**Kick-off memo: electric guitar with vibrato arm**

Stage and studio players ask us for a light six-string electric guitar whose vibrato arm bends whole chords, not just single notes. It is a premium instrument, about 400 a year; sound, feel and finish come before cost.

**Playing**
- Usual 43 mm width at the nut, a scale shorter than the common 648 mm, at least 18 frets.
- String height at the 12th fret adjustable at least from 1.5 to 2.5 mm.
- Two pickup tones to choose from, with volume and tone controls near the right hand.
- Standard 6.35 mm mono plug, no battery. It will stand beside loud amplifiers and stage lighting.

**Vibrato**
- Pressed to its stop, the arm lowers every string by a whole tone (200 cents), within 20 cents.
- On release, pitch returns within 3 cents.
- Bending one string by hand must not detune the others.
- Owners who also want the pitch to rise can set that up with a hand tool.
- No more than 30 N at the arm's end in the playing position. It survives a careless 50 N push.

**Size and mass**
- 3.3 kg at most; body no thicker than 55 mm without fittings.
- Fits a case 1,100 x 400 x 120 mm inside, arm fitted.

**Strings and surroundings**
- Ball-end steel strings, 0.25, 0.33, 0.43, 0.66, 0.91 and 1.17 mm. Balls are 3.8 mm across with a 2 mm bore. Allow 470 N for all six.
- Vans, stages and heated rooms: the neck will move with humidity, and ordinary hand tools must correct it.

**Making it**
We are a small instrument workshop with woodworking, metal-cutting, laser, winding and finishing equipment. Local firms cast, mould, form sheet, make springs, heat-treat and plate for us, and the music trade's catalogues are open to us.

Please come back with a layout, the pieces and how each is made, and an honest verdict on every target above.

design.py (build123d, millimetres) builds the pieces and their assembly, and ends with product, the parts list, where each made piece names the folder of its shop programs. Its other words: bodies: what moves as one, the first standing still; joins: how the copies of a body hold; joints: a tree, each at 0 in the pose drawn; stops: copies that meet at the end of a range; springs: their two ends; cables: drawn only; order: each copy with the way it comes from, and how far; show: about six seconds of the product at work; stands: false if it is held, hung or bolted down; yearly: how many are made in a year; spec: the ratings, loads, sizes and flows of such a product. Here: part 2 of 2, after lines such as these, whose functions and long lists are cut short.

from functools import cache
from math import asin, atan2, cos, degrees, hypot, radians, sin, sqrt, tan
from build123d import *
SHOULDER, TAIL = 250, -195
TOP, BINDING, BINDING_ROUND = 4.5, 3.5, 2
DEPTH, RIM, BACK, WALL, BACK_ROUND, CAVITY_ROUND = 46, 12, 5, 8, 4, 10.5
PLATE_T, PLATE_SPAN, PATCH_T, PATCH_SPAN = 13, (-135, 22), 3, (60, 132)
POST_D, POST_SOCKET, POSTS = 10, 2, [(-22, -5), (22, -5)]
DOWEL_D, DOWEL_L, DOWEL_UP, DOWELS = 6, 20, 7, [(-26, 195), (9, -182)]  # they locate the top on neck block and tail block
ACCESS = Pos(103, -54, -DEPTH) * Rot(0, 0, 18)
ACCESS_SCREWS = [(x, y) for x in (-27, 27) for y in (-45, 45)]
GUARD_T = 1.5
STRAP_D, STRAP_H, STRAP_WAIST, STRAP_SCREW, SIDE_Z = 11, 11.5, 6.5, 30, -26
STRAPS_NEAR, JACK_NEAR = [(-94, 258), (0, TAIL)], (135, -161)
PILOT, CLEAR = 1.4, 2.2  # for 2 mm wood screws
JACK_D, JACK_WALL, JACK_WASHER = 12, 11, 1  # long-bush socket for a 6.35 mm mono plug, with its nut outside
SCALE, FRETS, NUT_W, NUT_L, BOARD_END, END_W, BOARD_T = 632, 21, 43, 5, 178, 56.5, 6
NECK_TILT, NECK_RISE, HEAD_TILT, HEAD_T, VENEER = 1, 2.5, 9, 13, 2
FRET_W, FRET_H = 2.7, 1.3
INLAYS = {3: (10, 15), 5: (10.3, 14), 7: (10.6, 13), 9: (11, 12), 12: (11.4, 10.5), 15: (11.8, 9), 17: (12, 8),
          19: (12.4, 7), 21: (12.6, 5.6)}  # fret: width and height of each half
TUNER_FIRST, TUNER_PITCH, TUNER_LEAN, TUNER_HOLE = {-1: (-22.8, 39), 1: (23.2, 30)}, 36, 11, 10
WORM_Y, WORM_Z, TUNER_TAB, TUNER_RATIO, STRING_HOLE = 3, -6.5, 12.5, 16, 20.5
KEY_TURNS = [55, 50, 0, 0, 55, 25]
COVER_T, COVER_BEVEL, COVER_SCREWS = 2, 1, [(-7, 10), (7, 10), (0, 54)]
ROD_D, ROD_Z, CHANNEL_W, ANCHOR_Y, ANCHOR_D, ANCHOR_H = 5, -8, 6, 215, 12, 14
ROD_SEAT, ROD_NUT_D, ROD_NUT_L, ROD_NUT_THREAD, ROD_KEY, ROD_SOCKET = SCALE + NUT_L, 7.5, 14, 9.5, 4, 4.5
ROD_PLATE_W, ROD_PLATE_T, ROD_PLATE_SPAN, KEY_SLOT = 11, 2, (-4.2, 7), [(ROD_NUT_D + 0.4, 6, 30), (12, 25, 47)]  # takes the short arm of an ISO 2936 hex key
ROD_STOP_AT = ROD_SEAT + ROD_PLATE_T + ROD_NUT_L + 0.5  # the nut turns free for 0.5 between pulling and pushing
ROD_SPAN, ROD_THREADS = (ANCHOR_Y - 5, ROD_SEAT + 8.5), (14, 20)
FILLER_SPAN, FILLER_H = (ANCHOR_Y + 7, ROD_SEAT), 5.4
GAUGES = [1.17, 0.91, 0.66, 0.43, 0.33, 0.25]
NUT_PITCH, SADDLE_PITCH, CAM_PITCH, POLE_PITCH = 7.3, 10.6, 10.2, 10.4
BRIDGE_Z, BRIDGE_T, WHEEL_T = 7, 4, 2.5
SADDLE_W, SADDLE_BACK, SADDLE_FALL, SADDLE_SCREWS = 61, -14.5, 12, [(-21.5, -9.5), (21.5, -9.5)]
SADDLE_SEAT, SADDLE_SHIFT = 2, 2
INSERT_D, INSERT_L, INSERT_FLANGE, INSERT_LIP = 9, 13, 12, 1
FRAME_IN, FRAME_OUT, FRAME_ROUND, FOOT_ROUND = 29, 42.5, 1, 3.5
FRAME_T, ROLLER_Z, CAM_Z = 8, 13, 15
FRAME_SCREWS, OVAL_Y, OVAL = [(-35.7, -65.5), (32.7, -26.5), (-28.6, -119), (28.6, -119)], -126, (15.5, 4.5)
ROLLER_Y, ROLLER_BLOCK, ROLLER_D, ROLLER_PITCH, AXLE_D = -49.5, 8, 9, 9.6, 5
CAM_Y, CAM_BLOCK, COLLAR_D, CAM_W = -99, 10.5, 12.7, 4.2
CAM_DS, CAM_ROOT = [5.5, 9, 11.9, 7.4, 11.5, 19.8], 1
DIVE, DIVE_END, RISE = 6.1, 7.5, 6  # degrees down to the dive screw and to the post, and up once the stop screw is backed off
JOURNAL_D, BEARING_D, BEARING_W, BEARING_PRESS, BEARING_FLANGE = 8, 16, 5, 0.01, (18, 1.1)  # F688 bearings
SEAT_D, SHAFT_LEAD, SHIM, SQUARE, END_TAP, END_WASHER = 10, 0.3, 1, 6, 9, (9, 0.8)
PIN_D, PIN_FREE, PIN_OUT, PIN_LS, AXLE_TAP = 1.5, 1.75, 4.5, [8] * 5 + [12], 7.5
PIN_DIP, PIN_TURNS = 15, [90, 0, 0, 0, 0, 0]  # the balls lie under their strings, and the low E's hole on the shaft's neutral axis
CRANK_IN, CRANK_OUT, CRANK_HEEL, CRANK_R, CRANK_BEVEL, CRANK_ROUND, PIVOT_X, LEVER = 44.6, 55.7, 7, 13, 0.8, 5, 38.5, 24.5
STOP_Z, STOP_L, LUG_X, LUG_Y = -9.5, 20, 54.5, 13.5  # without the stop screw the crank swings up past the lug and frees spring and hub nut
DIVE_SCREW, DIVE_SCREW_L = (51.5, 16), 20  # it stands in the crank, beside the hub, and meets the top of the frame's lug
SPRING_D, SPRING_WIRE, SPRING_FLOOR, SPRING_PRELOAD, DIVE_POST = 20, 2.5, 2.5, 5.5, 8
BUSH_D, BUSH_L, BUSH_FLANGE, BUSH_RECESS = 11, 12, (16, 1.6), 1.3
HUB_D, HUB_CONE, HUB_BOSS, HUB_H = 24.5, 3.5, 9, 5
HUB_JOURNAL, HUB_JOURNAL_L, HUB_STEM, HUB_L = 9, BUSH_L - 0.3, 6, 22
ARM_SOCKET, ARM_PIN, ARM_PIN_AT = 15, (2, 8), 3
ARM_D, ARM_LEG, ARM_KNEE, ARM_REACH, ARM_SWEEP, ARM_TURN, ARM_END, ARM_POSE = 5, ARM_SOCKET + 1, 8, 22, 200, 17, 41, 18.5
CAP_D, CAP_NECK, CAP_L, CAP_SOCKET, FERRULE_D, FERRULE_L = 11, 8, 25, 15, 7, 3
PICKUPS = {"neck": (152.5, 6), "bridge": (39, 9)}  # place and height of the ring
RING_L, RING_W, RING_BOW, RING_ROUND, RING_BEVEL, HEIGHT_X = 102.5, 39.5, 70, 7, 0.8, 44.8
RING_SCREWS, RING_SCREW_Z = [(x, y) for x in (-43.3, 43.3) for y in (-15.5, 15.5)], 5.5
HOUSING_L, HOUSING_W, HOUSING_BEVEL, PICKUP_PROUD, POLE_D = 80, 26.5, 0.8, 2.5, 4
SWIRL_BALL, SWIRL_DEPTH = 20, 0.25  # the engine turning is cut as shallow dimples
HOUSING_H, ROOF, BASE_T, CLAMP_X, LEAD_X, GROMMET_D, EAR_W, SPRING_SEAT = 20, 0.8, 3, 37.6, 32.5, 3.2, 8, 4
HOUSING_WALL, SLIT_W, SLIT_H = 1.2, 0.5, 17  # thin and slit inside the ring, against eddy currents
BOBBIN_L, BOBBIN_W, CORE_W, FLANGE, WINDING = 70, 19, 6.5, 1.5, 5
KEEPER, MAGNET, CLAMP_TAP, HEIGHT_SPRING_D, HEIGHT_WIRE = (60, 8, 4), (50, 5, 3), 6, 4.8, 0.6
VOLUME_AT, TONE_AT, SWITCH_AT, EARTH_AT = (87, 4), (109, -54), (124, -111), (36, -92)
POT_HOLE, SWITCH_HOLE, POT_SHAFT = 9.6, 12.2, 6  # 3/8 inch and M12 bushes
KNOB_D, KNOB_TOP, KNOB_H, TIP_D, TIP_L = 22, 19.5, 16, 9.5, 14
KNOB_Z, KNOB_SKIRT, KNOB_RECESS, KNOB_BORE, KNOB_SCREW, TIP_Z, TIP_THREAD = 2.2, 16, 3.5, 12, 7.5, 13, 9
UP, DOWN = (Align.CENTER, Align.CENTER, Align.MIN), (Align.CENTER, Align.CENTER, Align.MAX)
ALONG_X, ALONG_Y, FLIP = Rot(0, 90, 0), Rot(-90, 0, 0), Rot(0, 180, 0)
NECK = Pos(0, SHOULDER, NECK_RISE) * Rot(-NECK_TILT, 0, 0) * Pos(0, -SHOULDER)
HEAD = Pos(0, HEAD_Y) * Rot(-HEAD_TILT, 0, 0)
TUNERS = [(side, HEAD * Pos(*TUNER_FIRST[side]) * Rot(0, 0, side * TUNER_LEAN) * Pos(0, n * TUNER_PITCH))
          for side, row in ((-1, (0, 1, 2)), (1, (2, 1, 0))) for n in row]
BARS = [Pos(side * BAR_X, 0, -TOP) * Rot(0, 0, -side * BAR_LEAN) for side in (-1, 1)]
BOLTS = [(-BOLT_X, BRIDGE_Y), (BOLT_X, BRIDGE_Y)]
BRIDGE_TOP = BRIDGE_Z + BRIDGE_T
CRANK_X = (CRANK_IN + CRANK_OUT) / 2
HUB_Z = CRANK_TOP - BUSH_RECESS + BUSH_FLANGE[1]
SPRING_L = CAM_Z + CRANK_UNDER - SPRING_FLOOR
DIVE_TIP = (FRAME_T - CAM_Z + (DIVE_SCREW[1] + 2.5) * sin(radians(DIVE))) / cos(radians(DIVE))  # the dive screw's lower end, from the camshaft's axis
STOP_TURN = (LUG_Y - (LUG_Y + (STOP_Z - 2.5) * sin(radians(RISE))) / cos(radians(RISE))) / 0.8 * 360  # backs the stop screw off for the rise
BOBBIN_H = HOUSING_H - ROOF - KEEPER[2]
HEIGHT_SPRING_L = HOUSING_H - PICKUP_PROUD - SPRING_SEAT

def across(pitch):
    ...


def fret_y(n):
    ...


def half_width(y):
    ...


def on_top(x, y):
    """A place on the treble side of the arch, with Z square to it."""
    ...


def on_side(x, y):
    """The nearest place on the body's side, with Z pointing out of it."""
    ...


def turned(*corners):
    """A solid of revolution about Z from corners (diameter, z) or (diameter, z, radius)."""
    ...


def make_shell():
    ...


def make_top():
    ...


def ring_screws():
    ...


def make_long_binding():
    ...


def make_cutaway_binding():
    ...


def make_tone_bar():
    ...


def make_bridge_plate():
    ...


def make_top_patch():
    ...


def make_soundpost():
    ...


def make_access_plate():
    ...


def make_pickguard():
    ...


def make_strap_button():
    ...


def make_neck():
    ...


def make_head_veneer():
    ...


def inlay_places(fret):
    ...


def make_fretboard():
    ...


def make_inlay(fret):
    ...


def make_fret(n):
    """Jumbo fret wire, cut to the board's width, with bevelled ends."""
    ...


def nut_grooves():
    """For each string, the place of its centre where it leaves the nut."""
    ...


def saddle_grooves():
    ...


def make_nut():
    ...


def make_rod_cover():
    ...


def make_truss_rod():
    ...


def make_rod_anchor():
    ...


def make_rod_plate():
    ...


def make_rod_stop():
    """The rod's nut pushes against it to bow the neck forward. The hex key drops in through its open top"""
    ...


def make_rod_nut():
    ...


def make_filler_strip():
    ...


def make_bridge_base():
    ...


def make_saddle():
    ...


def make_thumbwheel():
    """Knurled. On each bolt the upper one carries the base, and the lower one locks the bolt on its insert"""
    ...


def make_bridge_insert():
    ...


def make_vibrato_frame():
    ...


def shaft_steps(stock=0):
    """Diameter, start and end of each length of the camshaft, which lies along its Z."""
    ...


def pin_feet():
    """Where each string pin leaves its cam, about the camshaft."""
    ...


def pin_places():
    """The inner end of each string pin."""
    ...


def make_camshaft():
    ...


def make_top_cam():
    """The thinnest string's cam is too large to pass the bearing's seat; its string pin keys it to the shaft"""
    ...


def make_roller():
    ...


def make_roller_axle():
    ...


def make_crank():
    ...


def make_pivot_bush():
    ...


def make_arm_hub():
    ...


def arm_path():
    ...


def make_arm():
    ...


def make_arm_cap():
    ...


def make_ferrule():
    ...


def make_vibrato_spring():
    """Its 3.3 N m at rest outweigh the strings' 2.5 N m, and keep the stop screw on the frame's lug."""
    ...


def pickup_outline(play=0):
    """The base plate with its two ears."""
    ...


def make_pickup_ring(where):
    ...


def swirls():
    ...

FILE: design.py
def make_pickup_housing():
    with BuildPart() as dimple:
        Sphere(SWIRL_BALL / 2, arc_size2=-75.5, align=UP)
    with BuildPart() as part:
        with BuildSketch():
            SlotOverall(HOUSING_L, HOUSING_W)
        extrude(amount=HOUSING_H)
        chamfer(part.edges().group_by(Axis.Z)[-1], HOUSING_BEVEL)
        with BuildSketch():
            SlotOverall(BOBBIN_L + 0.4, HOUSING_W - 2 * HOUSING_WALL)
        extrude(amount=HOUSING_H - ROOF, mode=Mode.SUBTRACT)
        Box(SLIT_W, HOUSING_L, SLIT_H, align=UP, mode=Mode.SUBTRACT)
        with Locations(*[(x, y, HOUSING_H - SWIRL_DEPTH) for x, y in swirls()]):
            add(dimple.part, mode=Mode.SUBTRACT)
        with GridLocations(POLE_PITCH, 0, 6, 1):
            Hole(POLE_D / 2 + 0.15)
        with Locations((-CLAMP_X, 0), (CLAMP_X, 0)):
            Hole(1, CLAMP_TAP)
            Hole(0.8, CLAMP_TAP + 1.5)
    return part.part


def make_bobbin():
    with BuildPart() as part:
        with BuildSketch():
            SlotOverall(BOBBIN_L, BOBBIN_W)
        extrude(amount=BOBBIN_H)
        with BuildSketch(Plane.XY.offset(FLANGE)):
            SlotOverall(BOBBIN_L + 1, BOBBIN_W + 1)
            SlotCenterToCenter(5 * POLE_PITCH, CORE_W, mode=Mode.SUBTRACT)
        extrude(amount=BOBBIN_H - 2 * FLANGE, mode=Mode.SUBTRACT)
        with GridLocations(POLE_PITCH, 0, 6, 1):
            Hole(POLE_D / 2 + 0.05)
        with Locations((LEAD_X, 0)):
            Hole(1.1)
    return part.part


def make_coil():
    with BuildPart() as part:
        with BuildSketch():
            SlotCenterToCenter(5 * POLE_PITCH, CORE_W + 2 * WINDING)
            SlotCenterToCenter(5 * POLE_PITCH, CORE_W, mode=Mode.SUBTRACT)
        extrude(amount=BOBBIN_H - 2 * FLANGE)
    return part.part


def make_keeper():
    with BuildPart() as part:
        Box(*KEEPER, align=UP)
        with GridLocations(POLE_PITCH, 0, 6, 1):
            Hole(POLE_D / 2)
    return part.part


def make_pickup_base():
    with BuildPart() as part:
        extrude(pickup_outline(), BASE_T)
        with GridLocations(POLE_PITCH, 0, 6, 1):
            Hole(POLE_D / 2 + 0.25)
        for d, spots in ((3, [(-HEIGHT_X, 0), (HEIGHT_X, 0)]), (GROMMET_D, [(LEAD_X, 0)]), (2.4, [(-CLAMP_X, 0), (CLAMP_X, 0)])):
            with Locations(*spots):
                Hole(d / 2)
    return part.part


def make_height_spring():
    return make_ring(HEIGHT_SPRING_D - 2 * HEIGHT_WIRE, HEIGHT_SPRING_D, HEIGHT_SPRING_L)


def make_knob():
    with BuildPart() as part:
        add(turned((KNOB_SKIRT, 0), (KNOB_D, 0), (KNOB_TOP, KNOB_H, 2), (0, KNOB_H), (0, KNOB_BORE), (POT_SHAFT + 0.1, KNOB_BORE),
                   (POT_SHAFT + 0.1, KNOB_RECESS), (KNOB_SKIRT, KNOB_RECESS)))
        with Locations(Pos(0, 0, KNOB_SCREW) * ALONG_Y):
            Cylinder(1.5, KNOB_D, align=DOWN, mode=Mode.SUBTRACT)
    return part.part


def make_switch_tip():
    return turned((4, 0), (TIP_D - 2.5, 0), (TIP_D + 0.4, TIP_L, 3), (0, TIP_L), (0, TIP_THREAD + 2.5), (3.3, TIP_THREAD + 2.5), (3.3, TIP_THREAD), (4, TIP_THREAD))


# ---------------------------------------------------------------- bought parts

def make_ring(bore, d, length):
    return turned((bore, 0), (d, 0), (d, length), (bore, length))


def make_hex_nut(d, flats, length):
    with BuildPart() as part:
        with BuildSketch():
            RegularPolygon(flats / 2, 6, major_radius=False)
            Circle(d / 2, mode=Mode.SUBTRACT)
        extrude(amount=length)
    return part.part


@cache
def make_screw(kind, d, length):
    head = {"button": [(1.9 * d, 0), (1.9 * d, 0.2 * d), (0.9 * d, 0.55 * d)], "pan": [(1.9 * d, 0), (1.9 * d, 0.5 * d), (1.3 * d, 0.8 * d)],
            "cap": [(1.9 * d, 0), (1.9 * d, d)], "wood": [(2 * d, 0)], "set": []}[kind]
    shank = [(d, -d / 2 if kind == "wood" else 0)]
    top = (shank + head)[-1][1]
    with BuildPart() as part:
        add(turned((0, top), (0, -length), (d, -length), *shank, *head))
        with BuildSketch(Plane.XY.offset(top)):
            RegularPolygon(0.33 * d, 6)
        extrude(amount=-0.4 * d, mode=Mode.SUBTRACT)
    return part.part


def make_string_pin(length):
    """Outside its hole it springs open; a string's ball has a 2 mm bore."""
    foot = length - PIN_OUT
    return turned((0.8, 0), (PIN_D, 0), (PIN_D, foot), (PIN_FREE, foot + 1), (PIN_FREE, length), (0.8, length))


def make_dowel():
    with BuildPart() as part:
        Cylinder(DOWEL_D / 2 - 0.025, DOWEL_L, align=DOWN)
    return part.part


def make_outer_ring():
    d, seat = BEARING_FLANGE[0], BEARING_W - BEARING_FLANGE[1]
    return turned((10.2, 0), (BEARING_D, 0), (BEARING_D, seat), (d, seat), (d, BEARING_W), (10.2, BEARING_W))


def make_grommet():
    return turned((2.2, -1), (4.6, -1), (4.6, 0), (GROMMET_D, 0), (GROMMET_D, BASE_T), (4.6, BASE_T), (4.6, BASE_T + 1), (2.2, BASE_T + 1))


def make_magnet():  # like poles face the keeper
    with BuildPart() as part:
        Box(*MAGNET, align=UP)
    return part.part


def make_tuner_housing():
    with BuildPart() as part:
        add(turned((0, -11), (16, -11, 2), (16, 0), (TUNER_HOLE - 0.1, 0), (TUNER_HOLE - 0.1, 9), (8, 9), (8, 0), (0, 0)))
        with Locations(Pos(0, WORM_Y, WORM_Z) * ALONG_X):
            Cylinder(4.2, 18)
        Hole(3.05, 8)
        with BuildSketch():
            with Locations((0, TUNER_TAB - 3)):
                SlotCenterToCenter(6, 6, rotation=90)
        extrude(amount=-2)
        with Locations(Pos(0, TUNER_TAB, -2) * FLIP):
            CounterSinkHole(CLEAR / 2, 2, 2, 90)
    return part.part


def make_tuner_post():
    hole, top = STRING_HOLE, STRING_HOLE + 4.5
    with BuildPart() as part:
        add(turned((0, -8), (6, -8), (6, hole - 2.5), (4.6, hole), (6, hole + 2.5), (6, top, 0.8), (0, top)))
        with Locations(Pos(0, 0, hole) * ALONG_X):
            Hole(0.8)
    return part.part


def make_tuner_key():
    with BuildPart() as part:
        add(turned((0, 9), (4, 9), (4, 14.5), (6.5, 14.5), (5, 18), (0, 18)))
        with BuildSketch(Plane.YZ):
            with Locations((0, 24)):
                Ellipse(9, 7.3)
        button = extrude(amount=2.8, both=True, mode=Mode.PRIVATE)
        add(button.fillet(2, button.edges().filter_by(GeomType.ELLIPSE)))
    return part.part


def make_tuner_bush():
    with BuildPart() as part:
        add(turned((6.1, -13), (8, -13), (8, 0), (14.5, 0), (14.5, 0.5), (12, 1.2), (6.1, 1.2)))
        with Locations((0, 0, 1.2)):
            add(make_hex_nut(6.1, 10, 2.2))
    return part.part


def make_lugs(places):
    with BuildPart() as part:
        with Locations(*places):
            Box(3, 9, 0.6, align=UP)
    return part.part


POT_BACK, POT_LUGS = -16, [Rot(0, 0, turn) * Pos(0, -15) for turn in (-30, 0, 30)]
SWITCH_BACK, SWITCH_LUGS = -24, [Pos(x, 0) * Rot(90, 0, 0) for x in (-5, 0, 5)]
JACK_BACK, JACK_SEAT, JACK_LUGS = -36, -JACK_WALL - JACK_WASHER, [Pos(0, y) * Rot(90, 0, 0) for y in (-3, 3)]


def make_pot():
    with BuildPart() as part:
        add(turned((0, POT_BACK), (24, POT_BACK), (24, -TOP - 1.5), (13, -TOP - 1.5), (13, -TOP), (9.5, -TOP), (9.5, 5), (POT_SHAFT + 0.1, 5), (POT_SHAFT + 0.1, -8), (0, -8)))
        add(Pos(0, 0, POT_BACK) * make_lugs(POT_LUGS))
    return part.part


def make_pot_shaft():
    return turned((0, -8), (POT_SHAFT, -8), (POT_SHAFT, KNOB_Z + KNOB_BORE - 0.7), (0, KNOB_Z + KNOB_BORE - 0.7))


def make_capacitor():
    with BuildPart() as part:
        with Locations((0, -6), (0, -16)):
            Cylinder(0.3, 3, align=DOWN)
            Cone(0.5, 1.5, 1, align=DOWN)  # solder
        with Locations((0, -11, -3)):
            Box(5, 13, 9, align=DOWN)
    return part.part

def make_switch():
    with BuildPart() as part:
        add(turned((0, SWITCH_BACK), (17, SWITCH_BACK), (17, -TOP - 1), (15, -TOP - 1), (15, -TOP), (12, -TOP), (12, 4), (9, 4), (6, -3), (0, -3)))
        add(Pos(0, 0, SWITCH_BACK) * make_lugs(SWITCH_LUGS))
    return part.part


def make_switch_lever():
    with BuildPart() as part:
        Sphere(3)
        Cylinder(2, TIP_Z + TIP_THREAD - 1, align=UP)
    return part.part


def make_jack():
    with BuildPart() as part:
        add(turned((0, JACK_BACK), (16, JACK_BACK), (16, JACK_SEAT), (JACK_D, JACK_SEAT), (JACK_D, 4), (6.4, 4), (6.4, JACK_BACK + 5), (0, JACK_BACK + 5)))
        add(Pos(0, 0, JACK_BACK) * make_lugs(JACK_LUGS))
    return part.part



G = Pos(0, 0, STRAP_H - TAIL) * Rot(90, 0, 0)
N = G * NECK
CRANK = G * Pos(0, CAM_Y, CAM_Z)
CAMSHAFT = CRANK * ALONG_X * Rot(0, 0, -PIN_DIP)
AXLE = G * Pos(0, ROLLER_Y, ROLLER_Z) * ALONG_X
STOP = CRANK * Pos(CRANK_X, LUG_Y - STOP_L, STOP_Z) * Rot(90, 0, 0)
HUB = CRANK * Pos(PIVOT_X, LEVER, HUB_Z) * Rot(0, 0, -ARM_POSE)
ARM = HUB * Pos(0, 0, HUB_H - ARM_SOCKET)
CAP = ARM * Plane(arm_path() @ 1, z_dir=arm_path() % 1).location * Pos(0, 0, -CAP_SOCKET)
SPRING = G * Pos(PIVOT_X, CAM_Y + LEVER, SPRING_FLOOR)
BEARINGS = [CAMSHAFT * turn * Pos(0, 0, shaft_steps()[4][1]) for turn in (FLIP, Rot())]
BALLS = [CAMSHAFT * foot * Pos(0, 0, 0 if n else 0.4 * CAM_ROOT) for n, foot in enumerate(pin_feet())]
HOUSINGS = [N * place * Pos(0, 0, -HEAD_T) for _, place in TUNERS]
KEYS = [place * Pos(0, WORM_Y, WORM_Z) * Rot(0, 90 * side, 0) * Rot(0, 0, turn) for place, (side, _), turn in zip(HOUSINGS, TUNERS, KEY_TURNS)]
RINGS = [G * Pos(0, y, height) for y, height in PICKUPS.values()]
COILS = [ring * Pos(0, 0, PICKUP_PROUD - HOUSING_H) for ring in RINGS]

POTS, SWITCH, JACK = [G * on_top(*VOLUME_AT), G * on_top(*TONE_AT)], G * on_top(*SWITCH_AT), G * on_side(*JACK_NEAR)
POT_SEATS = [POTS[0] * Pos(0, 0, GUARD_T), POTS[1]]
STRAPS = [G * on_side(*near) for near in STRAPS_NEAR]


def fret(n):
    return N * Pos(0, fret_y(n), BOARD_T) * make_fret(n)


def copies(piece, places, *spots):
    """A copy at each place, or at each spot from each place."""
    return [place * Pos(*spot) * piece for place in places for spot in spots or [(0, 0)]]


def inlays(n):
    return copies(make_inlay(n), [N * place for place in inlay_places(n)])


if __name__ == "__main__":
    assembly = Compound(children=[
        G * make_shell(),  # Shell
        G * make_top(),  # Top
        *copies(make_dowel(), [G * Pos(0, 0, DOWEL_UP - RIM)], *DOWELS),  # Dowel
        G * make_long_binding(),  # Long binding
        G * make_cutaway_binding(),  # Cutaway binding
        *copies(make_tone_bar(), [G * place for place in BARS]),  # Tone bar
        G * Pos(0, 0, -TOP) * make_bridge_plate(),  # Bridge plate
        G * Pos(0, 0, -TOP - PATCH_T) * make_top_patch(),  # Top patch
        *copies(make_soundpost(), [G * Pos(0, 0, BACK - DEPTH - POST_SOCKET)], *POSTS),  # Soundpost
        G * ACCESS * make_access_plate(),  # Access plate
        *copies(make_screw("wood", 2, 10), [G * ACCESS * FLIP], *ACCESS_SCREWS),  # Access screw
        G * make_pickguard(),  # Pickguard
        *copies(make_strap_button(), STRAPS),  # Strap button
        *copies(make_screw("wood", 3.5, STRAP_SCREW), STRAPS, (0, 0, STRAP_H)),  # Strap screw
        N * make_neck(),  # Neck
        N * HEAD * make_head_veneer(),  # Head veneer
        N * make_fretboard(),  # Fretboard
        fret(1),  # Fret 1
        fret(2),  # Fret 2
        fret(3),  # Fret 3
        fret(4),  # Fret 4
        fret(5),  # Fret 5
        fret(6),  # Fret 6
        fret(7),  # Fret 7
        fret(8),  # Fret 8
        fret(9),  # Fret 9
        fret(10),  # Fret 10
        fret(11),  # Fret 11
        fret(12),  # Fret 12
        fret(13),  # Fret 13
        fret(14),  # Fret 14
        fret(15),  # Fret 15
        fret(16),  # Fret 16
        fret(17),  # Fret 17
        fret(18),  # Fret 18
        fret(19),  # Fret 19
        fret(20),  # Fret 20
        fret(21),  # Fret 21
        *inlays(3),  # Inlay 3
        *inlays(5),  # Inlay 5
        *inlays(7),  # Inlay 7
        *inlays(9),  # Inlay 9
        *inlays(12),  # Inlay 12
        *inlays(15),  # Inlay 15
        *inlays(17),  # Inlay 17
        *inlays(19),  # Inlay 19
        *inlays(21),  # Inlay 21
        N * Pos(0, SCALE) * make_nut(),  # Nut
        N * Pos(0, ROD_SPAN[0], ROD_Z) * ALONG_Y * make_truss_rod(),  # Truss rod
        N * Pos(0, ANCHOR_Y, -ANCHOR_H) * make_rod_anchor(),  # Rod anchor
        N * Pos(0, ROD_SEAT, ROD_Z) * ALONG_Y * make_rod_plate(),  # Rod plate
        N * Pos(0, ROD_SEAT + ROD_PLATE_T, ROD_Z) * ALONG_Y * make_rod_nut(),  # Rod nut
        N * Pos(0, ROD_STOP_AT, ROD_Z) * ALONG_Y * make_rod_stop(),  # Rod stop
        N * Pos(0, sum(FILLER_SPAN) / 2, -FILLER_H / 2) * make_filler_strip(),  # Filler strip
        N * HEAD * Pos(0, 0, VENEER) * make_rod_cover(),  # Rod cover
        *copies(make_screw("pan", 2.2, 9.5), [N * HEAD * Pos(0, 0, VENEER + COVER_T)], *COVER_SCREWS),  # Cover screw
        *copies(make_tuner_housing(), HOUSINGS),  # Tuner housing
        *copies(make_tuner_post(), HOUSINGS),  # Tuner post
        *copies(make_tuner_key(), KEYS),  # Tuner key
        *copies(make_tuner_bush(), HOUSINGS, (0, 0, HEAD_T + VENEER)),  # Tuner bush
        *copies(make_screw("wood", 2, 10), [place * FLIP for place in HOUSINGS], (0, TUNER_TAB, 2)),  # Tuner screw
        *copies(make_bridge_insert(), [G], *BOLTS),  # Bridge insert
        G * Pos(0, 0, BRIDGE_Z) * make_bridge_base(),  # Bridge base
        *copies(make_screw("button", 5, 20), [G * Pos(0, 0, BRIDGE_TOP)], *BOLTS),  # Bridge bolt
        *copies(make_thumbwheel(), [G * Pos(0, 0, z) for z in (BRIDGE_Z - WHEEL_T, INSERT_LIP)], *BOLTS),  # Thumbwheel
        G * Pos(0, 0, BRIDGE_TOP) * make_saddle(),  # Saddle
        *copies(make_screw("button", 2.5, 6), [G * Pos(0, 0, BRIDGE_TOP + SADDLE_SEAT)], *SADDLE_SCREWS),  # Saddle screw
        G * make_vibrato_frame(),  # Vibrato frame
        *copies(make_screw("wood", 4, 25), [G * Pos(0, 0, FRAME_T)], *FRAME_SCREWS),  # Frame screw
        AXLE * make_roller_axle(),  # Roller axle
        *copies(make_roller(), [AXLE], *[(0, 0, z) for z in across(ROLLER_PITCH)]),  # Roller
        *copies(make_screw("button", 3, 6), [AXLE * FLIP, AXLE], (0, 0, FRAME_OUT)),  # Axle screw
        CAMSHAFT * make_camshaft(),  # Camshaft
        CAMSHAFT * Pos(0, 0, across(CAM_PITCH)[5]) * make_top_cam(),  # Top cam
        *copies(make_string_pin(PIN_LS[0]), [CAMSHAFT * place for place in pin_places()[:5]]),  # String pin
        CAMSHAFT * pin_places()[5] * make_string_pin(PIN_LS[5]),  # Long string pin
        *copies(make_ring(2, 3.8, 3), BALLS),  # String ball
        *copies(make_outer_ring(), BEARINGS),  # Bearing outer ring
        *copies(make_ring(JOURNAL_D, 10.2, BEARING_W), BEARINGS),  # Bearing inner ring
        BEARINGS[0] * Pos(0, 0, BEARING_W) * make_screw("button", 5, 8),  # Shaft screw
        BEARINGS[1] * Pos(0, 0, BEARING_W) * make_ring(JOURNAL_D + 0.1, 10, SHIM),  # Shim
        CRANK * make_crank(),  # Crank
        CAMSHAFT * Pos(0, 0, CRANK_OUT - END_WASHER[1]) * make_ring(4.3, *END_WASHER),  # Crank washer
        CAMSHAFT * Pos(0, 0, CRANK_OUT) * make_screw("button", 4, 8),  # Crank screw
        STOP * make_screw("set", 5, STOP_L),  # Stop screw
        CRANK * Pos(*DIVE_SCREW, DIVE_TIP + DIVE_SCREW_L) * make_screw("set", 5, DIVE_SCREW_L),  # Dive screw
        SPRING * make_vibrato_spring(),  # Vibrato spring
        HUB * make_pivot_bush(),  # Pivot bush
        HUB * make_arm_hub(),  # Arm hub
        HUB * Pos(0, 0, -BUSH_L - 1.6) * make_ring(6.4, 12, 1.6),  # Thrust washer
        HUB * Pos(0, 0, -BUSH_L - 2.1) * make_ring(6.4, 12, 0.5),  # Wave washer
        HUB * Pos(0, 0, -BUSH_L - 2.1) * FLIP * make_hex_nut(HUB_STEM, 10, 7),  # Hub nut
        ARM * make_arm(),  # Arm
        ARM * Pos(0, -ARM_PIN[1] / 2, ARM_PIN_AT) * ALONG_Y * make_ring(1.2, *ARM_PIN),  # Arm pin
        CAP * Pos(0, 0, -FERRULE_L) * make_ferrule(),  # Ferrule
        CAP * make_arm_cap(),  # Arm cap
        G * Pos(0, PICKUPS["neck"][0]) * make_pickup_ring("neck"),  # Neck ring
        G * Pos(0, PICKUPS["bridge"][0]) * make_pickup_ring("bridge"),  # Bridge ring
        *copies(make_screw("wood", 2, 10), [G * Pos(0, 0, RING_SCREW_Z)], *ring_screws()),  # Ring screw
        *copies(make_pickup_housing(), COILS),  # Pickup housing
        *copies(make_bobbin(), COILS, (0, 0, KEEPER[2])),  # Bobbin
        *copies(make_coil(), COILS, (0, 0, KEEPER[2] + FLANGE)),  # Pickup coil
        *copies(make_keeper(), COILS),  # Keeper
        *copies(make_magnet(), COILS, *[(0, side * (KEEPER[1] + MAGNET[1]) / 2) for side in (-1, 1)]),  # Magnet
        *copies(make_screw("set", POLE_D, HOUSING_H), COILS, *[(x, 0, HOUSING_H) for x in across(POLE_PITCH)]),  # Pole screw
        *copies(make_pickup_base(), COILS, (0, 0, -BASE_T)),  # Pickup base
        *copies(make_grommet(), COILS, (LEAD_X, 0, -BASE_T)),  # Grommet
        *copies(make_screw("cap", 2, 8), [place * FLIP for place in COILS], (-CLAMP_X, 0, BASE_T), (CLAMP_X, 0, BASE_T)),  # Base screw
        *copies(make_height_spring(), COILS, (-HEIGHT_X, 0), (HEIGHT_X, 0)),  # Height spring
        *copies(make_screw("button", 3, 25), RINGS, (-HEIGHT_X, 0), (HEIGHT_X, 0)),  # Height screw
        *copies(make_pot(), POTS),  # Potentiometer
        *copies(make_pot_shaft(), POTS),  # Potentiometer shaft
        *copies(make_ring(9.6, 15, 0.5), POT_SEATS),  # Pot washer
        *copies(make_hex_nut(9.5, 12.7, 2.4), POT_SEATS, (0, 0, 0.5)),  # Pot nut
        *copies(make_knob(), POTS, (0, 0, KNOB_Z)),  # Knob
        *copies(make_screw("set", 3, 6), [place * Pos(0, -POT_SHAFT / 2 - 6, KNOB_Z + KNOB_SCREW) * Rot(90, 0, 0) for place in POTS]),  # Knob screw
        POTS[1] * Pos(0, 0, POT_BACK) * Rot(0, 0, -30) * make_capacitor(),  # Capacitor
        SWITCH * make_switch(),  # Selector switch
        SWITCH * make_switch_lever(),  # Selector lever
        SWITCH * make_ring(12.2, 17, 0.6),  # Selector washer
        SWITCH * Pos(0, 0, 0.6) * turned((12, 0), (15, 0), (15, 2.6, 0.6), (12, 2.6)),  # Selector nut
        SWITCH * Pos(0, 0, TIP_Z) * make_switch_tip(),  # Switch tip
        JACK * make_jack(),  # Jack
        JACK * Pos(0, 0, JACK_SEAT) * make_ring(12.5, 20.5, JACK_WASHER),  # Jack lock washer
        JACK * make_ring(12.2, 17, 0.6),  # Jack washer
        JACK * Pos(0, 0, 0.6) * make_hex_nut(JACK_D, 15, 3),  # Jack nut
    ])


def spot(place, x=0, y=0, z=0):
    return list((place * Pos(x, y, z)).position)


def way(place, x=0, y=0, z=1):
    return list(((place * Pos(x, y, z)).position - place.position).normalized())


def each(name, count):
    return [f"{name}-{n + 1}" for n in range(count)]


def put(names, place, travel, z=1, x=0, y=0):
    return {"put": names if isinstance(names, list) else [names], "from": way(place, x, y, z), "travel": travel}


def led(names, *moves):
    """A step whose way out is several moves (place, x, y, z), each in the axes of its place."""
    return {"put": names, "path": [list(Vector(spot(place, *move)) - place.position) for place, *move in moves]}


def joint(name, place, on="guitar", **more):
    return {"name": name, "type": "hinge", "on": on, "moves": name, "at": spot(place), "axis": way(place), **more}


def string(n):
    """From its ball round the cam, under the roller, over saddle and nut to the tuner's post."""
    gauge, cam, roller = GAUGES[n], CRANK * Pos(across(CAM_PITCH)[n], 0), G * Pos(across(CAM_PITCH + 0.2)[n], ROLLER_Y, ROLLER_Z)
    start = PIN_DIP + PIN_TURNS[n]
    pin, *turns = [cam * Rot(-start - (280 - start) * k / 4, 0, 0) for k in range(5)]
    through = [("vibrato", spot(pin, y=CAM_DS[n] / 2 + 1, z=-1.5), way(pin, y=-0.3, z=-1))]
    through += [("vibrato", spot(turn, y=(CAM_DS[n] + gauge) / 2), way(turn, z=-1)) for turn in turns]
    bends = [Vector(p) for p in (through[-1][1], spot(roller, z=-(ROLLER_D + gauge) / 2), spot(G * Pos(0, 0, BRIDGE_TOP) * saddle_grooves()[n]),
                                 spot(N * Pos(0, SCALE) * nut_grooves()[n]), spot(N * Pos(0, SCALE) * nut_grooves()[n], y=NUT_L),
                                 spot(HOUSINGS[n], x=-2.6 * TUNERS[n][0], z=STRING_HOLE))]
    for start, end in zip(bends, bends[1:]):
        along = (end - start).normalized()
        through += [("guitar", list(p), list(along)) for p in (start + along, end - along * 0.2)]
    return {"d": gauge, "finish": "nickel", "through": through}


def wire(finish, start, end, *over, d=1):
    """A lead that leaves start and meets end along their -Z."""
    stops = [Vector(spot(start, z=-8)), *(Vector(spot(G, *p)) for p in over), Vector(spot(end, z=-8))]
    middle = [("guitar", list(b), list((c - a).normalized())) for a, b, c in zip(stops, stops[1:], stops[2:])]
    return {"d": d, "finish": finish, "through": [("guitar", spot(start), way(start, z=-1)), *middle, ("guitar", spot(end), way(end))]}


def screened(core, braid, *over):
    """A screened cable: the insulated core runs inside its tinned braid, which is soldered to earth at both ends."""
    return [wire("white plastic", *core, *over), wire("tin", *braid, *over, d=2.5)]


LEADS = [[place * Pos(LEAD_X, y, KEEPER[2] + FLANGE) for y in (-0.5, 0.5)] for place in COILS]
BASES = [place * Pos(LEAD_X - 2, -6, -BASE_T) for place in COILS]
VOLUME, TONE = ([place * Pos(0, 0, POT_BACK) * lug * Pos(0, -3) for lug in POT_LUGS] + [place * Pos(0, 5, POT_BACK)] for place in POTS)

SELECTOR = [SWITCH * Pos(lug.position.X, -0.3, SWITCH_BACK - 4.5) for lug in SWITCH_LUGS] + [SWITCH * Pos(0, 6, SWITCH_BACK)]
JACK_TIP, JACK_SLEEVE = (JACK * Pos(0, lug.position.Y - 0.3, JACK_BACK - 4.5) for lug in JACK_LUGS)
WIRES = [
    *screened((LEADS[0][0], SELECTOR[0]), (BASES[0], SELECTOR[3]), (34, 140, -26), (60, 0, -30), (110, -100, -36)),  # neck pickup to selector
    *screened((LEADS[1][0], SELECTOR[2]), (BASES[1], SELECTOR[3]), (36, 27, -26), (70, -30, -32), (122, -96, -36)),  # bridge pickup to selector
    *screened((SELECTOR[1], VOLUME[2]), (SELECTOR[3], VOLUME[3]), (116, -96, -36), (96, -12, -30)),  # selector to volume
    *screened((VOLUME[2], TONE[1]), (VOLUME[3], TONE[3]), (92, -14, -26), (96, -56, -28)),  # volume to tone
    *screened((VOLUME[1], JACK_TIP), (VOLUME[3], JACK_SLEEVE), (84, -14, -28), (86, -60, -30), (98, -114, -26)),  # wiper to jack
    *[wire("black plastic", leads[1], base, (LEAD_X - 1, y - 3, -22)) for leads, base, (y, _) in zip(LEADS, BASES, PICKUPS.values())],  # the coils' returns
    wire("black plastic", VOLUME[0], VOLUME[3], (82, 0, -23)),  # the volume control's earth
    wire("black plastic", G * Pos(EARTH_AT), TONE[3], (*EARTH_AT, -20), (60, -80, -26)),  # the strings' earth, from the vibrato frame
]

MADE = {
    "Shell": ("ash", "#1c0a0a paint"), "Top": ("maple", "#c8141e paint"), "Long binding": ("maple", "maple"), "Cutaway binding": ("maple", "maple"),
    "Tone bar": ("spruce", "spruce"), "Bridge plate": ("maple", "maple"), "Top patch": ("plywood", "plywood"), "Soundpost": ("spruce", "spruce"),
    "Access plate": ("aluminium 5052-H32", "aluminium"), "Pickguard": ("acetate", "#e4dee6 plastic"), "Strap button": ("brass C360", "chrome"),
    "Neck": ("mahogany", "mahogany"), "Head veneer": ("rosewood", "rosewood"), "Fretboard": ("rosewood", "rosewood"),
    **{f"Inlay {n}": ("acrylic", "#ece8e8 plastic") for n in INLAYS},
    "Nut": ("acrylic", "black plastic"),  # stands for the trade's PTFE-filled hard resin, which takes glue
    "Saddle": ("acetal (POM)", "black plastic"), "Thumbwheel": ("stainless steel 303", "stainless steel"), "Pivot bush": ("phosphor bronze", "bronze"),
    "Truss rod": ("steel C45", "zinc steel"), "Rod anchor": ("mild steel S235", "zinc steel"), "Rod nut": ("brass C360", "brass"),
    "Rod plate": ("mild steel S235", "zinc steel"), "Rod stop": ("mild steel S235", "zinc steel"), "Filler strip": ("maple", "maple"), "Rod cover": ("ABS", "black plastic"),
    "Bridge insert": ("brass C360", "nickel"), "Bridge base": ("steel C45", "blackened steel"),
    "Vibrato frame": ("aluminium 6061-T6", "polished aluminium"), "Crank": ("aluminium 6061-T6", "polished aluminium"),
    "Roller axle": ("stainless steel 303", "stainless steel"), "Roller": ("brass C360", "nickel"),
    "Camshaft": ("alloy steel 42CrMo4", "nickel"), "Top cam": ("alloy steel 42CrMo4", "nickel"), "Vibrato spring": ("spring steel", "nickel"),
    "Arm hub": ("stainless steel 303", "stainless steel"), "Arm": ("stainless steel 420", "stainless steel"), "Ferrule": ("stainless steel 303", "stainless steel"),
    **{name: ("acrylic", "#74505a plastic") for name in ("Arm cap", "Knob", "Switch tip")},  # cast resin
    "Neck ring": ("rosewood", "#1e1816 paint"), "Bridge ring": ("rosewood", "#1e1816 paint"),
    "Pickup housing": ("aluminium 6061-T6", "aluminium"), "Bobbin": ("acetal (POM)", "black plastic"), "Keeper": ("mild steel S235", "zinc steel"),
    "Pickup base": ("nickel silver", "nickel"), "Height spring": ("stainless steel 304", "stainless steel"),
}
STANDARD = {
    "Access screw": "WOOD 2x10", "Strap screw": f"WOOD 3.5x{STRAP_SCREW}", "Tuner screw": "WOOD 2x10",
    "Thrust washer": "ISO7089 M6", "Wave washer": "DIN137 M6", "Hub nut": "ISO7040 M6", "Base screw": "ISO4762 M2x8", "Knob screw": "ISO4026 M3x6",
}
BRIGHT = {"Cover screw": "TAPPING 2.2x9.5", "Frame screw": "WOOD 4x25", "Axle screw": "ISO7380 M3x6", "Shaft screw": "ISO7380 M5x8",
          "Crank screw": "ISO7380 M4x8", "Crank washer": "ISO7089 M4"}
BLACK = {"Bridge bolt": "ISO7380 M5x20", "Dive screw": f"ISO4026 M5x{DIVE_SCREW_L}", "Saddle screw": "ISO7380 M2.5x6", "Ring screw": "WOOD 2x10", "Pole screw": "ISO4026 M4x20", "Height screw": "ISO7380 M3x25"}


def thread(male, d, pitch, start, end):
    return {"male": male, "d": d, "pitch": pitch, "from": [0, 0, start], "to": [0, 0, end]}


def unit(name, material, finish, *threads, **more):
    return {"bought": name, "material": material, "finish": finish, **({"threads": threads} if threads else {}), **more}


TUNER, POT, TOGGLE = "enclosed worm-gear tuner 16:1", "potentiometer 250 kohm audio taper, 24 mm", "three-way toggle switch"
PIECES = {
    **{name: {"folder": name.lower().replace(" ", "_"), "material": material, "finish": finish} for name, (material, finish) in MADE.items()},
    **{name: {"bought": size} for name, size in STANDARD.items()},
    **{name: {"bought": size, "finish": "nickel"} for name, size in BRIGHT.items()},
    **{name: {"bought": size, "finish": "blackened steel"} for name, size in BLACK.items()},
    **{f"Fret {n}": unit(f"jumbo fret wire {FRET_W} x {FRET_H}, radiused, {2 * half_width(fret_y(n)):.1f} long", "nickel silver", "nickel") for n in range(1, FRETS + 1)},
    "Tuner housing": unit(TUNER, "zinc", "chrome", thread(False, 8, 0.75, 0, 9)),
    "Tuner post": unit(TUNER, "brass", "chrome"),
    "Tuner key": unit(TUNER, "zinc", "chrome"),
    "Tuner bush": unit("tuner bush M8 x 0.75 with washer", "brass", "chrome", thread(True, 8, 0.75, 0, -13)),
    **{f"Bearing {ring} ring": unit("flanged ball bearing F688ZZ, 8 x 16 x 5", "steel", "steel") for ring in ("outer", "inner")},
    "String pin": unit("spring pin ISO 8752 1.5 x 8", "spring steel", "steel"),
    "Long string pin": unit("spring pin ISO 8752 1.5 x 12", "spring steel", "steel"),
    "Arm pin": unit("spring pin ISO 8752 2 x 8", "spring steel", "steel"),
    "Shim": unit("bearing shim 8 x 10 x 1", "steel", "steel"),
    "Stop screw": unit(f"flat-point set screw M5 x {STOP_L} with nylon locking patch, DIN 267-28", "steel", "blackened steel", thread(True, 5, 0.8, 0, -STOP_L)),
    "Dowel": unit(f"beech dowel {DOWEL_D} x {DOWEL_L}", "beech", "beech"),
    "String ball": unit("ball end of a guitar string, 10-46 set", "brass", "brass"),
    "Grommet": unit("miniature grommet, 2.2 bore, for a 3.2 hole in 3 mm", "rubber", "black rubber"),
    "Pickup coil": unit("enamelled copper wire 0.063 mm, 8000 turns", "copper", "copper", grams=40),
    "Magnet": unit("neodymium bar magnet 50 x 5 x 3", "steel", "nickel"),
    "Potentiometer": unit(POT, "steel", "zinc steel", thread(True, 9.5, 0.79, -TOP, 5), grams=16),
    "Potentiometer shaft": unit(POT, "aluminium", "aluminium"),
    "Pot washer": unit("panel washer 3/8 inch", "steel", "nickel"),
    "Pot nut": unit("panel nut 3/8-32", "brass", "nickel", thread(False, 9.5, 0.79, 0, 2.4)),
    "Capacitor": unit("film capacitor 22 nF 100 V", "PP", "orange plastic"),
    "Selector switch": unit(TOGGLE, "steel", "nickel", thread(True, 12, 1, -TOP, 4), grams=18),
    "Selector lever": unit(TOGGLE, "brass", "nickel", thread(True, 4, 0.7, TIP_Z - 1, TIP_Z + TIP_THREAD - 1)),
    "Selector washer": unit("panel washer 12 mm", "steel", "nickel"),
    "Selector nut": unit("knurled panel nut M12 x 1", "brass", "nickel", thread(False, 12, 1, 0, 2.6)),
    "Jack": unit("mono jack socket 6.35 mm, long bush", "brass", "nickel", thread(True, JACK_D, 1, JACK_SEAT, 4), grams=22),
    "Jack lock washer": unit("toothed lock washer 12.5 x 20.5", "spring steel", "zinc steel"),
    "Jack washer": unit("panel washer 12 mm", "steel", "nickel"),
    "Jack nut": unit("panel nut M12 x 1", "brass", "nickel", thread(False, JACK_D, 1, 0, 3)),
}
ROD_L = ROD_SPAN[1] - ROD_SPAN[0]
PIECES["Truss rod"]["threads"] = [thread(True, ROD_D, 0.8, 0, ROD_THREADS[0]), thread(True, ROD_D, 0.8, ROD_L - ROD_THREADS[1], ROD_L)]
PIECES["Bridge insert"]["threads"] = [thread(False, 5, 0.8, -INSERT_L, INSERT_LIP)]
PIECES["Thumbwheel"]["threads"] = [thread(False, 5, 0.8, 0, WHEEL_T)]
PIECES["Rod nut"]["threads"] = [thread(False, ROD_D, 0.8, 0, ROD_NUT_THREAD)]
PIECES["Rod anchor"]["threads"] = [{**thread(False, ROD_D, 0.8, 0, 0), "from": [0, -6, ANCHOR_H + ROD_Z], "to": [0, 6, ANCHOR_H + ROD_Z]}]

FRET_COPIES = [f"Fret {n}-1" for n in range(1, FRETS + 1)]
INLAY_COPIES = [name for n in INLAYS for name in each(f"Inlay {n}", 2)]
BRACES, PINS = [*each("Tone bar", 2), "Bridge plate-1", "Top patch-1"], [*each("String pin", 5), "Long string pin-1"]
JACK_WAY = [place.position for place in (JACK * Pos(0, 0, JACK_BACK / 2), JACK * Pos(0, 0, JACK_BACK / 2 - JACK_WALL - 5),
                                         G * ACCESS * Pos(0, -48, DEPTH + SIDE_Z), G * ACCESS * Pos(0, -48, -15))]  # its middle, out through the back
JACK_PATH = [list(b - a) for a, b in zip(JACK_WAY, JACK_WAY[1:])]


def pickup_steps(n, ring):
    def own(name, count=1):
        return each(name, count * n)[-count:]
    return [{"group": f"coil {n}", "steps": [{"put": own("Bobbin")}, {"put": own("Pickup coil"), "in_place": "wound"}]},
            {"group": f"pickup {n}", "steps": [
                {"put": own("Pickup housing")}, put(f"@coil {n}", G, 25, -1), put(own("Keeper"), G, 10, -1), put(own("Magnet", 2), G, 10, -1),
                put(own("Pickup base"), G, 10, -1), put(own("Grommet"), G, 10, -1), put(own("Base screw", 2), G, 12, -1), put(own("Pole screw", 6), G, 25),
                put(own("Height spring", 2), G, 20), put(ring, G, 20), put(own("Height screw", 2), G, 30)]},
            put(f"@pickup {n}", G, 40)]


product = {
    "name": "Hollow-body electric guitar with camshaft vibrato",
    "yearly": 400,
    "stands": False,
    "pieces": PIECES,
    "bodies": {
        "guitar": ["Shell-1"],
        "vibrato": ["Camshaft-1", "Top cam-1", *PINS, *each("String ball", 6), *each("Bearing inner ring", 2), "Shaft screw-1", "Shim-1",
                    "Crank-1", "Crank washer-1", "Crank screw-1", "Dive screw-1", "Pivot bush-1", "Thrust washer-1", "Wave washer-1"],
        "stop": ["Stop screw-1"],
        **{f"roller {n}": [f"Roller-{n}"] for n in range(1, 7)},
        "arm": ["Arm hub-1", "Hub nut-1", "Arm-1", "Arm pin-1", "Ferrule-1", "Arm cap-1"],
        "volume": ["Potentiometer shaft-1", "Knob-1", "Knob screw-1"],
        "tone": ["Potentiometer shaft-2", "Knob-2", "Knob screw-2"],
        "selector": ["Selector lever-1", "Switch tip-1"],
        **{f"{name} {n}": [f"Tuner {name}-{n}"] for name in ("key", "post") for n in range(1, 7)},
    },
    "joins": [
        *[["Top-1", name, "glue"] for name in ("Shell-1", "Long binding-1", "Cutaway binding-1", "Pickguard-1", *BRACES)],
        *[[post, name, "glue"] for post in each("Soundpost", 2) for name in ("Shell-1", "Bridge plate-1")],
        *[[dowel, name, "glue"] for dowel in each("Dowel", 2) for name in ("Shell-1", "Top-1")],
        *[["Neck-1", name, "glue"] for name in ("Shell-1", "Fretboard-1", "Head veneer-1", "Nut-1", "Filler strip-1", "Rod stop-1")],
        *[["Fretboard-1", name, "glue"] for name in FRET_COPIES + INLAY_COPIES],  # the frets are pressed home, with a little glue in each slot
        ["Truss rod-1", "Rod anchor-1", "glue"],  # thread locker; the screws of camshaft, crank and axle, and the dive screw once set, get a weaker one that isn't listed
        *[[name, "Bridge plate-1", "press"] for name in each("Bridge insert", 2)],
        *[[name, "Vibrato frame-1", "press"] for name in each("Bearing outer ring", 2)],
        *[[name, "Camshaft-1", "press"] for name in PINS],
        ["Pivot bush-1", "Crank-1", "press"], ["Arm pin-1", "Arm hub-1", "press"], ["Arm pin-1", "Arm-1", "press"],
        ["Arm-1", "Arm hub-1", "glue"], ["Arm cap-1", "Arm-1", "glue"], ["Ferrule-1", "Arm-1", "glue"],  # retaining compound takes up the arm's play in the hub
        *[[f"Pickup coil-{n}", f"Bobbin-{n}", "linked"] for n in (1, 2)],  # wound on, then potted in wax with the whole pickup
        *[[f"Magnet-{n + 1}", f"Keeper-{n // 2 + 1}", "magnet"] for n in range(4)],
        ["Capacitor-1", "Potentiometer-2", "solder"],  # one lead on the tone control's anticlockwise lug, the other on its earthed case
    ],
    "joints": [
        # The bridge (1 down, 4 up) is set by its upper thumbwheels and clamped by its bolts, which the lower thumbwheels lock on the inserts
        # Saddle (1 each way), pickups (2 down, 3 up), pole screws, dive screw and truss rod nut are set with keys, and stand here as set
        joint("vibrato", CAMSHAFT * FLIP, range=[-RISE, DIVE], after={"stop": STOP_TURN}),
        joint("stop", STOP, on="vibrato", type="screw", pitch=0.8, range=[0, 26 * 360], comes_out=True, holds_by=["Stop screw-1", "Crank-1"]),
        *[joint(f"roller {n}", AXLE, holds_by="load") for n in range(1, 7)],
        joint("arm", HUB, on="vibrato", holds_by=["Wave washer-1", "Hub nut-1"]),  # the nut is reached with the crank swung up and the spring lifted out
        *[joint(name, POTS[n], range=[-150, 150], holds_by=[f"Potentiometer shaft-{n + 1}", f"Potentiometer-{n + 1}"]) for n, name in enumerate(("volume", "tone"))],
        joint("selector", SWITCH * ALONG_X, range=[-15, 15], holds_by=["Selector lever-1", "Selector switch-1"]),
        *[joint(f"{name} {n}", place, holds_by=[f"Tuner {name}-{n}", f"Tuner housing-{n}"])  # the worm inside each bought tuner gears key to post at 16:1
          for name, places in (("key", KEYS), ("post", HOUSINGS)) for n, place in enumerate(places, 1)],
    ],
    "stops": [{"joint": moving, "at": at, "between": [name, "Vibrato frame-1"]}
              for moving, at, name in (("vibrato", -RISE, "Stop screw-1"), ("vibrato", DIVE, "Dive screw-1"), ("stop", 0, "Stop screw-1"))],
    "springs": [{"copy": "Vibrato spring-1", "from": ["guitar", spot(SPRING)], "to": ["vibrato", spot(SPRING, z=SPRING_L)]},
                *[{"copy": name, "from": ["guitar", spot(foot)], "to": ["guitar", spot(foot, z=HEIGHT_SPRING_L)]}
                  for name, foot in zip(each("Height spring", 4), [place * Pos(x, 0) for place in COILS for x in (-HEIGHT_X, HEIGHT_X)])]],
    "cables": [string(n) for n in range(6)] + WIRES,  # each string is twisted round its ball, which it pulls onto the pin, and wound on its post
    "order": [
        {"put": ["Shell-1"]}, put(each("Soundpost", 2) + each("Dowel", 2), G, 40),
        # two pins through the inserts' holes locate the bridge plate while its glue sets
        {"group": "top", "steps": [{"put": ["Top-1"]}, put(BRACES[:2], G, 20, -1), put(BRACES[2:], G, 20, -1)]},
        put("@top", G, 30), put("Long binding-1", G, 20), put("Cutaway binding-1", G, 20),  # scraped flush before the lacquer
        {"group": "rod", "steps": [{"put": ["Truss rod-1"]}, put("Rod anchor-1", N, 20, 0, y=-1), put("Rod plate-1", N, 20, 0, y=1), put("Rod nut-1", N, 20, 0, y=1)]},
        {"group": "neck", "steps": [{"put": ["Neck-1"]}, put("@rod", N, 20), put("Rod stop-1", N, 20), put("Filler strip-1", N, 10), put("Head veneer-1", N * HEAD, 10),
                                    put("Fretboard-1", N, 10), put(INLAY_COPIES, N, 10), put(FRET_COPIES, N, 10), put("Nut-1", N, 15)]},
        put("@neck", G, 50), put("Pickguard-1", G, 10),
        *pickup_steps(1, "Neck ring-1"), *pickup_steps(2, "Bridge ring-1"), put(each("Ring screw", 8), G, 15),
        {"group": "jack", "steps": [{"put": ["Jack-1"]}, put("Jack lock washer-1", JACK, 20)]},
        {"put": ["@jack"], "path": JACK_PATH}, put("Jack washer-1", JACK, 10), put("Jack nut-1", JACK, 10),
        *[step for n, place in enumerate(POTS, 1) for step in (
            put([f"Potentiometer-{n}", f"Potentiometer shaft-{n}"], place, 25, -1), put(f"Pot washer-{n}", place, 20), put(f"Pot nut-{n}", place, 20),
            put(f"Knob-{n}", place, 20), put(f"Knob screw-{n}", place, 12, 0, y=-1))],
        put(["Selector switch-1", "Selector lever-1"], SWITCH, 70, -1), put("Selector washer-1", SWITCH, 25), put("Selector nut-1", SWITCH, 25),
        put("Switch tip-1", SWITCH, 12), put("Capacitor-1", POTS[1], 35, -1), put("Access plate-1", G, 10, -1), put(each("Access screw", 4), G, 15, -1),
        put(each("Bridge insert", 2), G, 20),
        {"group": "bridge", "steps": [{"put": ["Bridge base-1"]}, put(each("Bridge bolt", 2), G, 25), put(each("Thumbwheel", 2), G, 20, -1),
                                      put(each("Thumbwheel", 4)[2:], G, 20, -1), put("Saddle-1", G, 10), put(each("Saddle screw", 2), G, 15)]},
        put("@bridge", G, 25),
        {"group": "handle", "steps": [{"put": ["Arm hub-1"]}, put("Arm-1", G, 20), put("Arm pin-1", HUB, 12, 0, y=-1), put("Ferrule-1", CAP, 25), put("Arm cap-1", CAP, 25)]},
        {"group": "crank", "steps": [{"put": ["Crank-1"]}, put("Pivot bush-1", G, 15), put("@handle", G, 25),
                                     *[put(name, G, 15, -1) for name in ("Thrust washer-1", "Wave washer-1", "Hub nut-1")]]},
        {"group": "tailpiece", "steps": [
            {"put": ["Vibrato frame-1"]}, *[put(name, G, 20) for name in each("Roller", 6)],
            put("Roller axle-1", AXLE, 90, -1), put("Axle screw-1", AXLE, 10, -1), put("Axle screw-2", AXLE, 10),
            put("Top cam-1", G, 25), put("Camshaft-1", CAMSHAFT, 105, -1),
            *[put([f"Bearing outer ring-{n}", f"Bearing inner ring-{n}"], place, 20) for n, place in enumerate(BEARINGS, 1)],  # pressed by the outer ring
            put("Shaft screw-1", CAMSHAFT, 12, -1), put(PINS[0], BALLS[0], 14), led(PINS[1:], (BALLS[1], 0, 0, 8), (G, -2, 0, 30)), put("Shim-1", CAMSHAFT, 15),
            put("@crank", CAMSHAFT, 35), put("Crank washer-1", CAMSHAFT, 12), put("Crank screw-1", CAMSHAFT, 12),
            put("Vibrato spring-1", G, 25), put("Stop screw-1", STOP, 25), put("Dive screw-1", G, 25)]},  # the crank is swung up for the spring
        put("@tailpiece", G, 30), put(each("Frame screw", 4), G, 40),
        *[put([f"Tuner {name}-{n}" for name in ("housing", "post", "key")], N * HEAD, 35, -1) for n in range(1, 7)],
        put(each("Tuner bush", 6), N * HEAD, 30), put(each("Tuner screw", 6), N * HEAD, 20, -1),
        put("Rod cover-1", N * HEAD, 15), put(each("Cover screw", 3), N * HEAD, 15),
        *[put(f"Strap {name}-{n}", place, 35) for n, place in enumerate(STRAPS, 1) for name in ("button", "screw")],
        led(["String ball-1"], (BALLS[0], 0, 0, PIN_OUT + 0.5), (G, 0, 20, 0), (G, 0, 0, 30)),
        led(each("String ball", 6)[1:], (BALLS[1], 0, 0, PIN_OUT + 0.5), (G, -4, 0, 0), (G, 0, 0, 30)),
    ],
    "show": [
        {"move": {f"{name} {n}": turn for n in range(1, 7) for name, turn in (("key", 360), ("post", 360 / TUNER_RATIO))}, "seconds": 1.2},
        {"move": {"selector": 15, "volume": -120, "tone": 90}, "seconds": 1},
        {"move": {"arm": 15}, "seconds": 0.7}, {"move": {"vibrato": DIVE}, "seconds": 0.6}, {"move": {"vibrato": 0}, "seconds": 0.6},
        {"move": {"stop": STOP_TURN}, "seconds": 0.6}, {"move": {"vibrato": -RISE}, "seconds": 0.6}, {"move": {"vibrato": 0}, "seconds": 0.6},
        {"move": {"stop": 0, "arm": -40, "selector": -15}, "seconds": 1},
    ],
    "spec": {"grams": 2900, "work": [{"drive": "vibrato", "by": "hand", "out": "vibrato", "travel": RISE + DIVE}],
             "loads": [{"on": "Vibrato frame-1", "newtons": 470, "way": way(G, y=1, z=0), "at": spot(CAMSHAFT, z=FRAME_IN + 4)},  # the strings' pull
                       {"on": "Arm-1", "newtons": 50, "way": way(G, z=-1), "at": spot(CAP, z=CAP_SOCKET)}]},  # a hard push on the arm
}
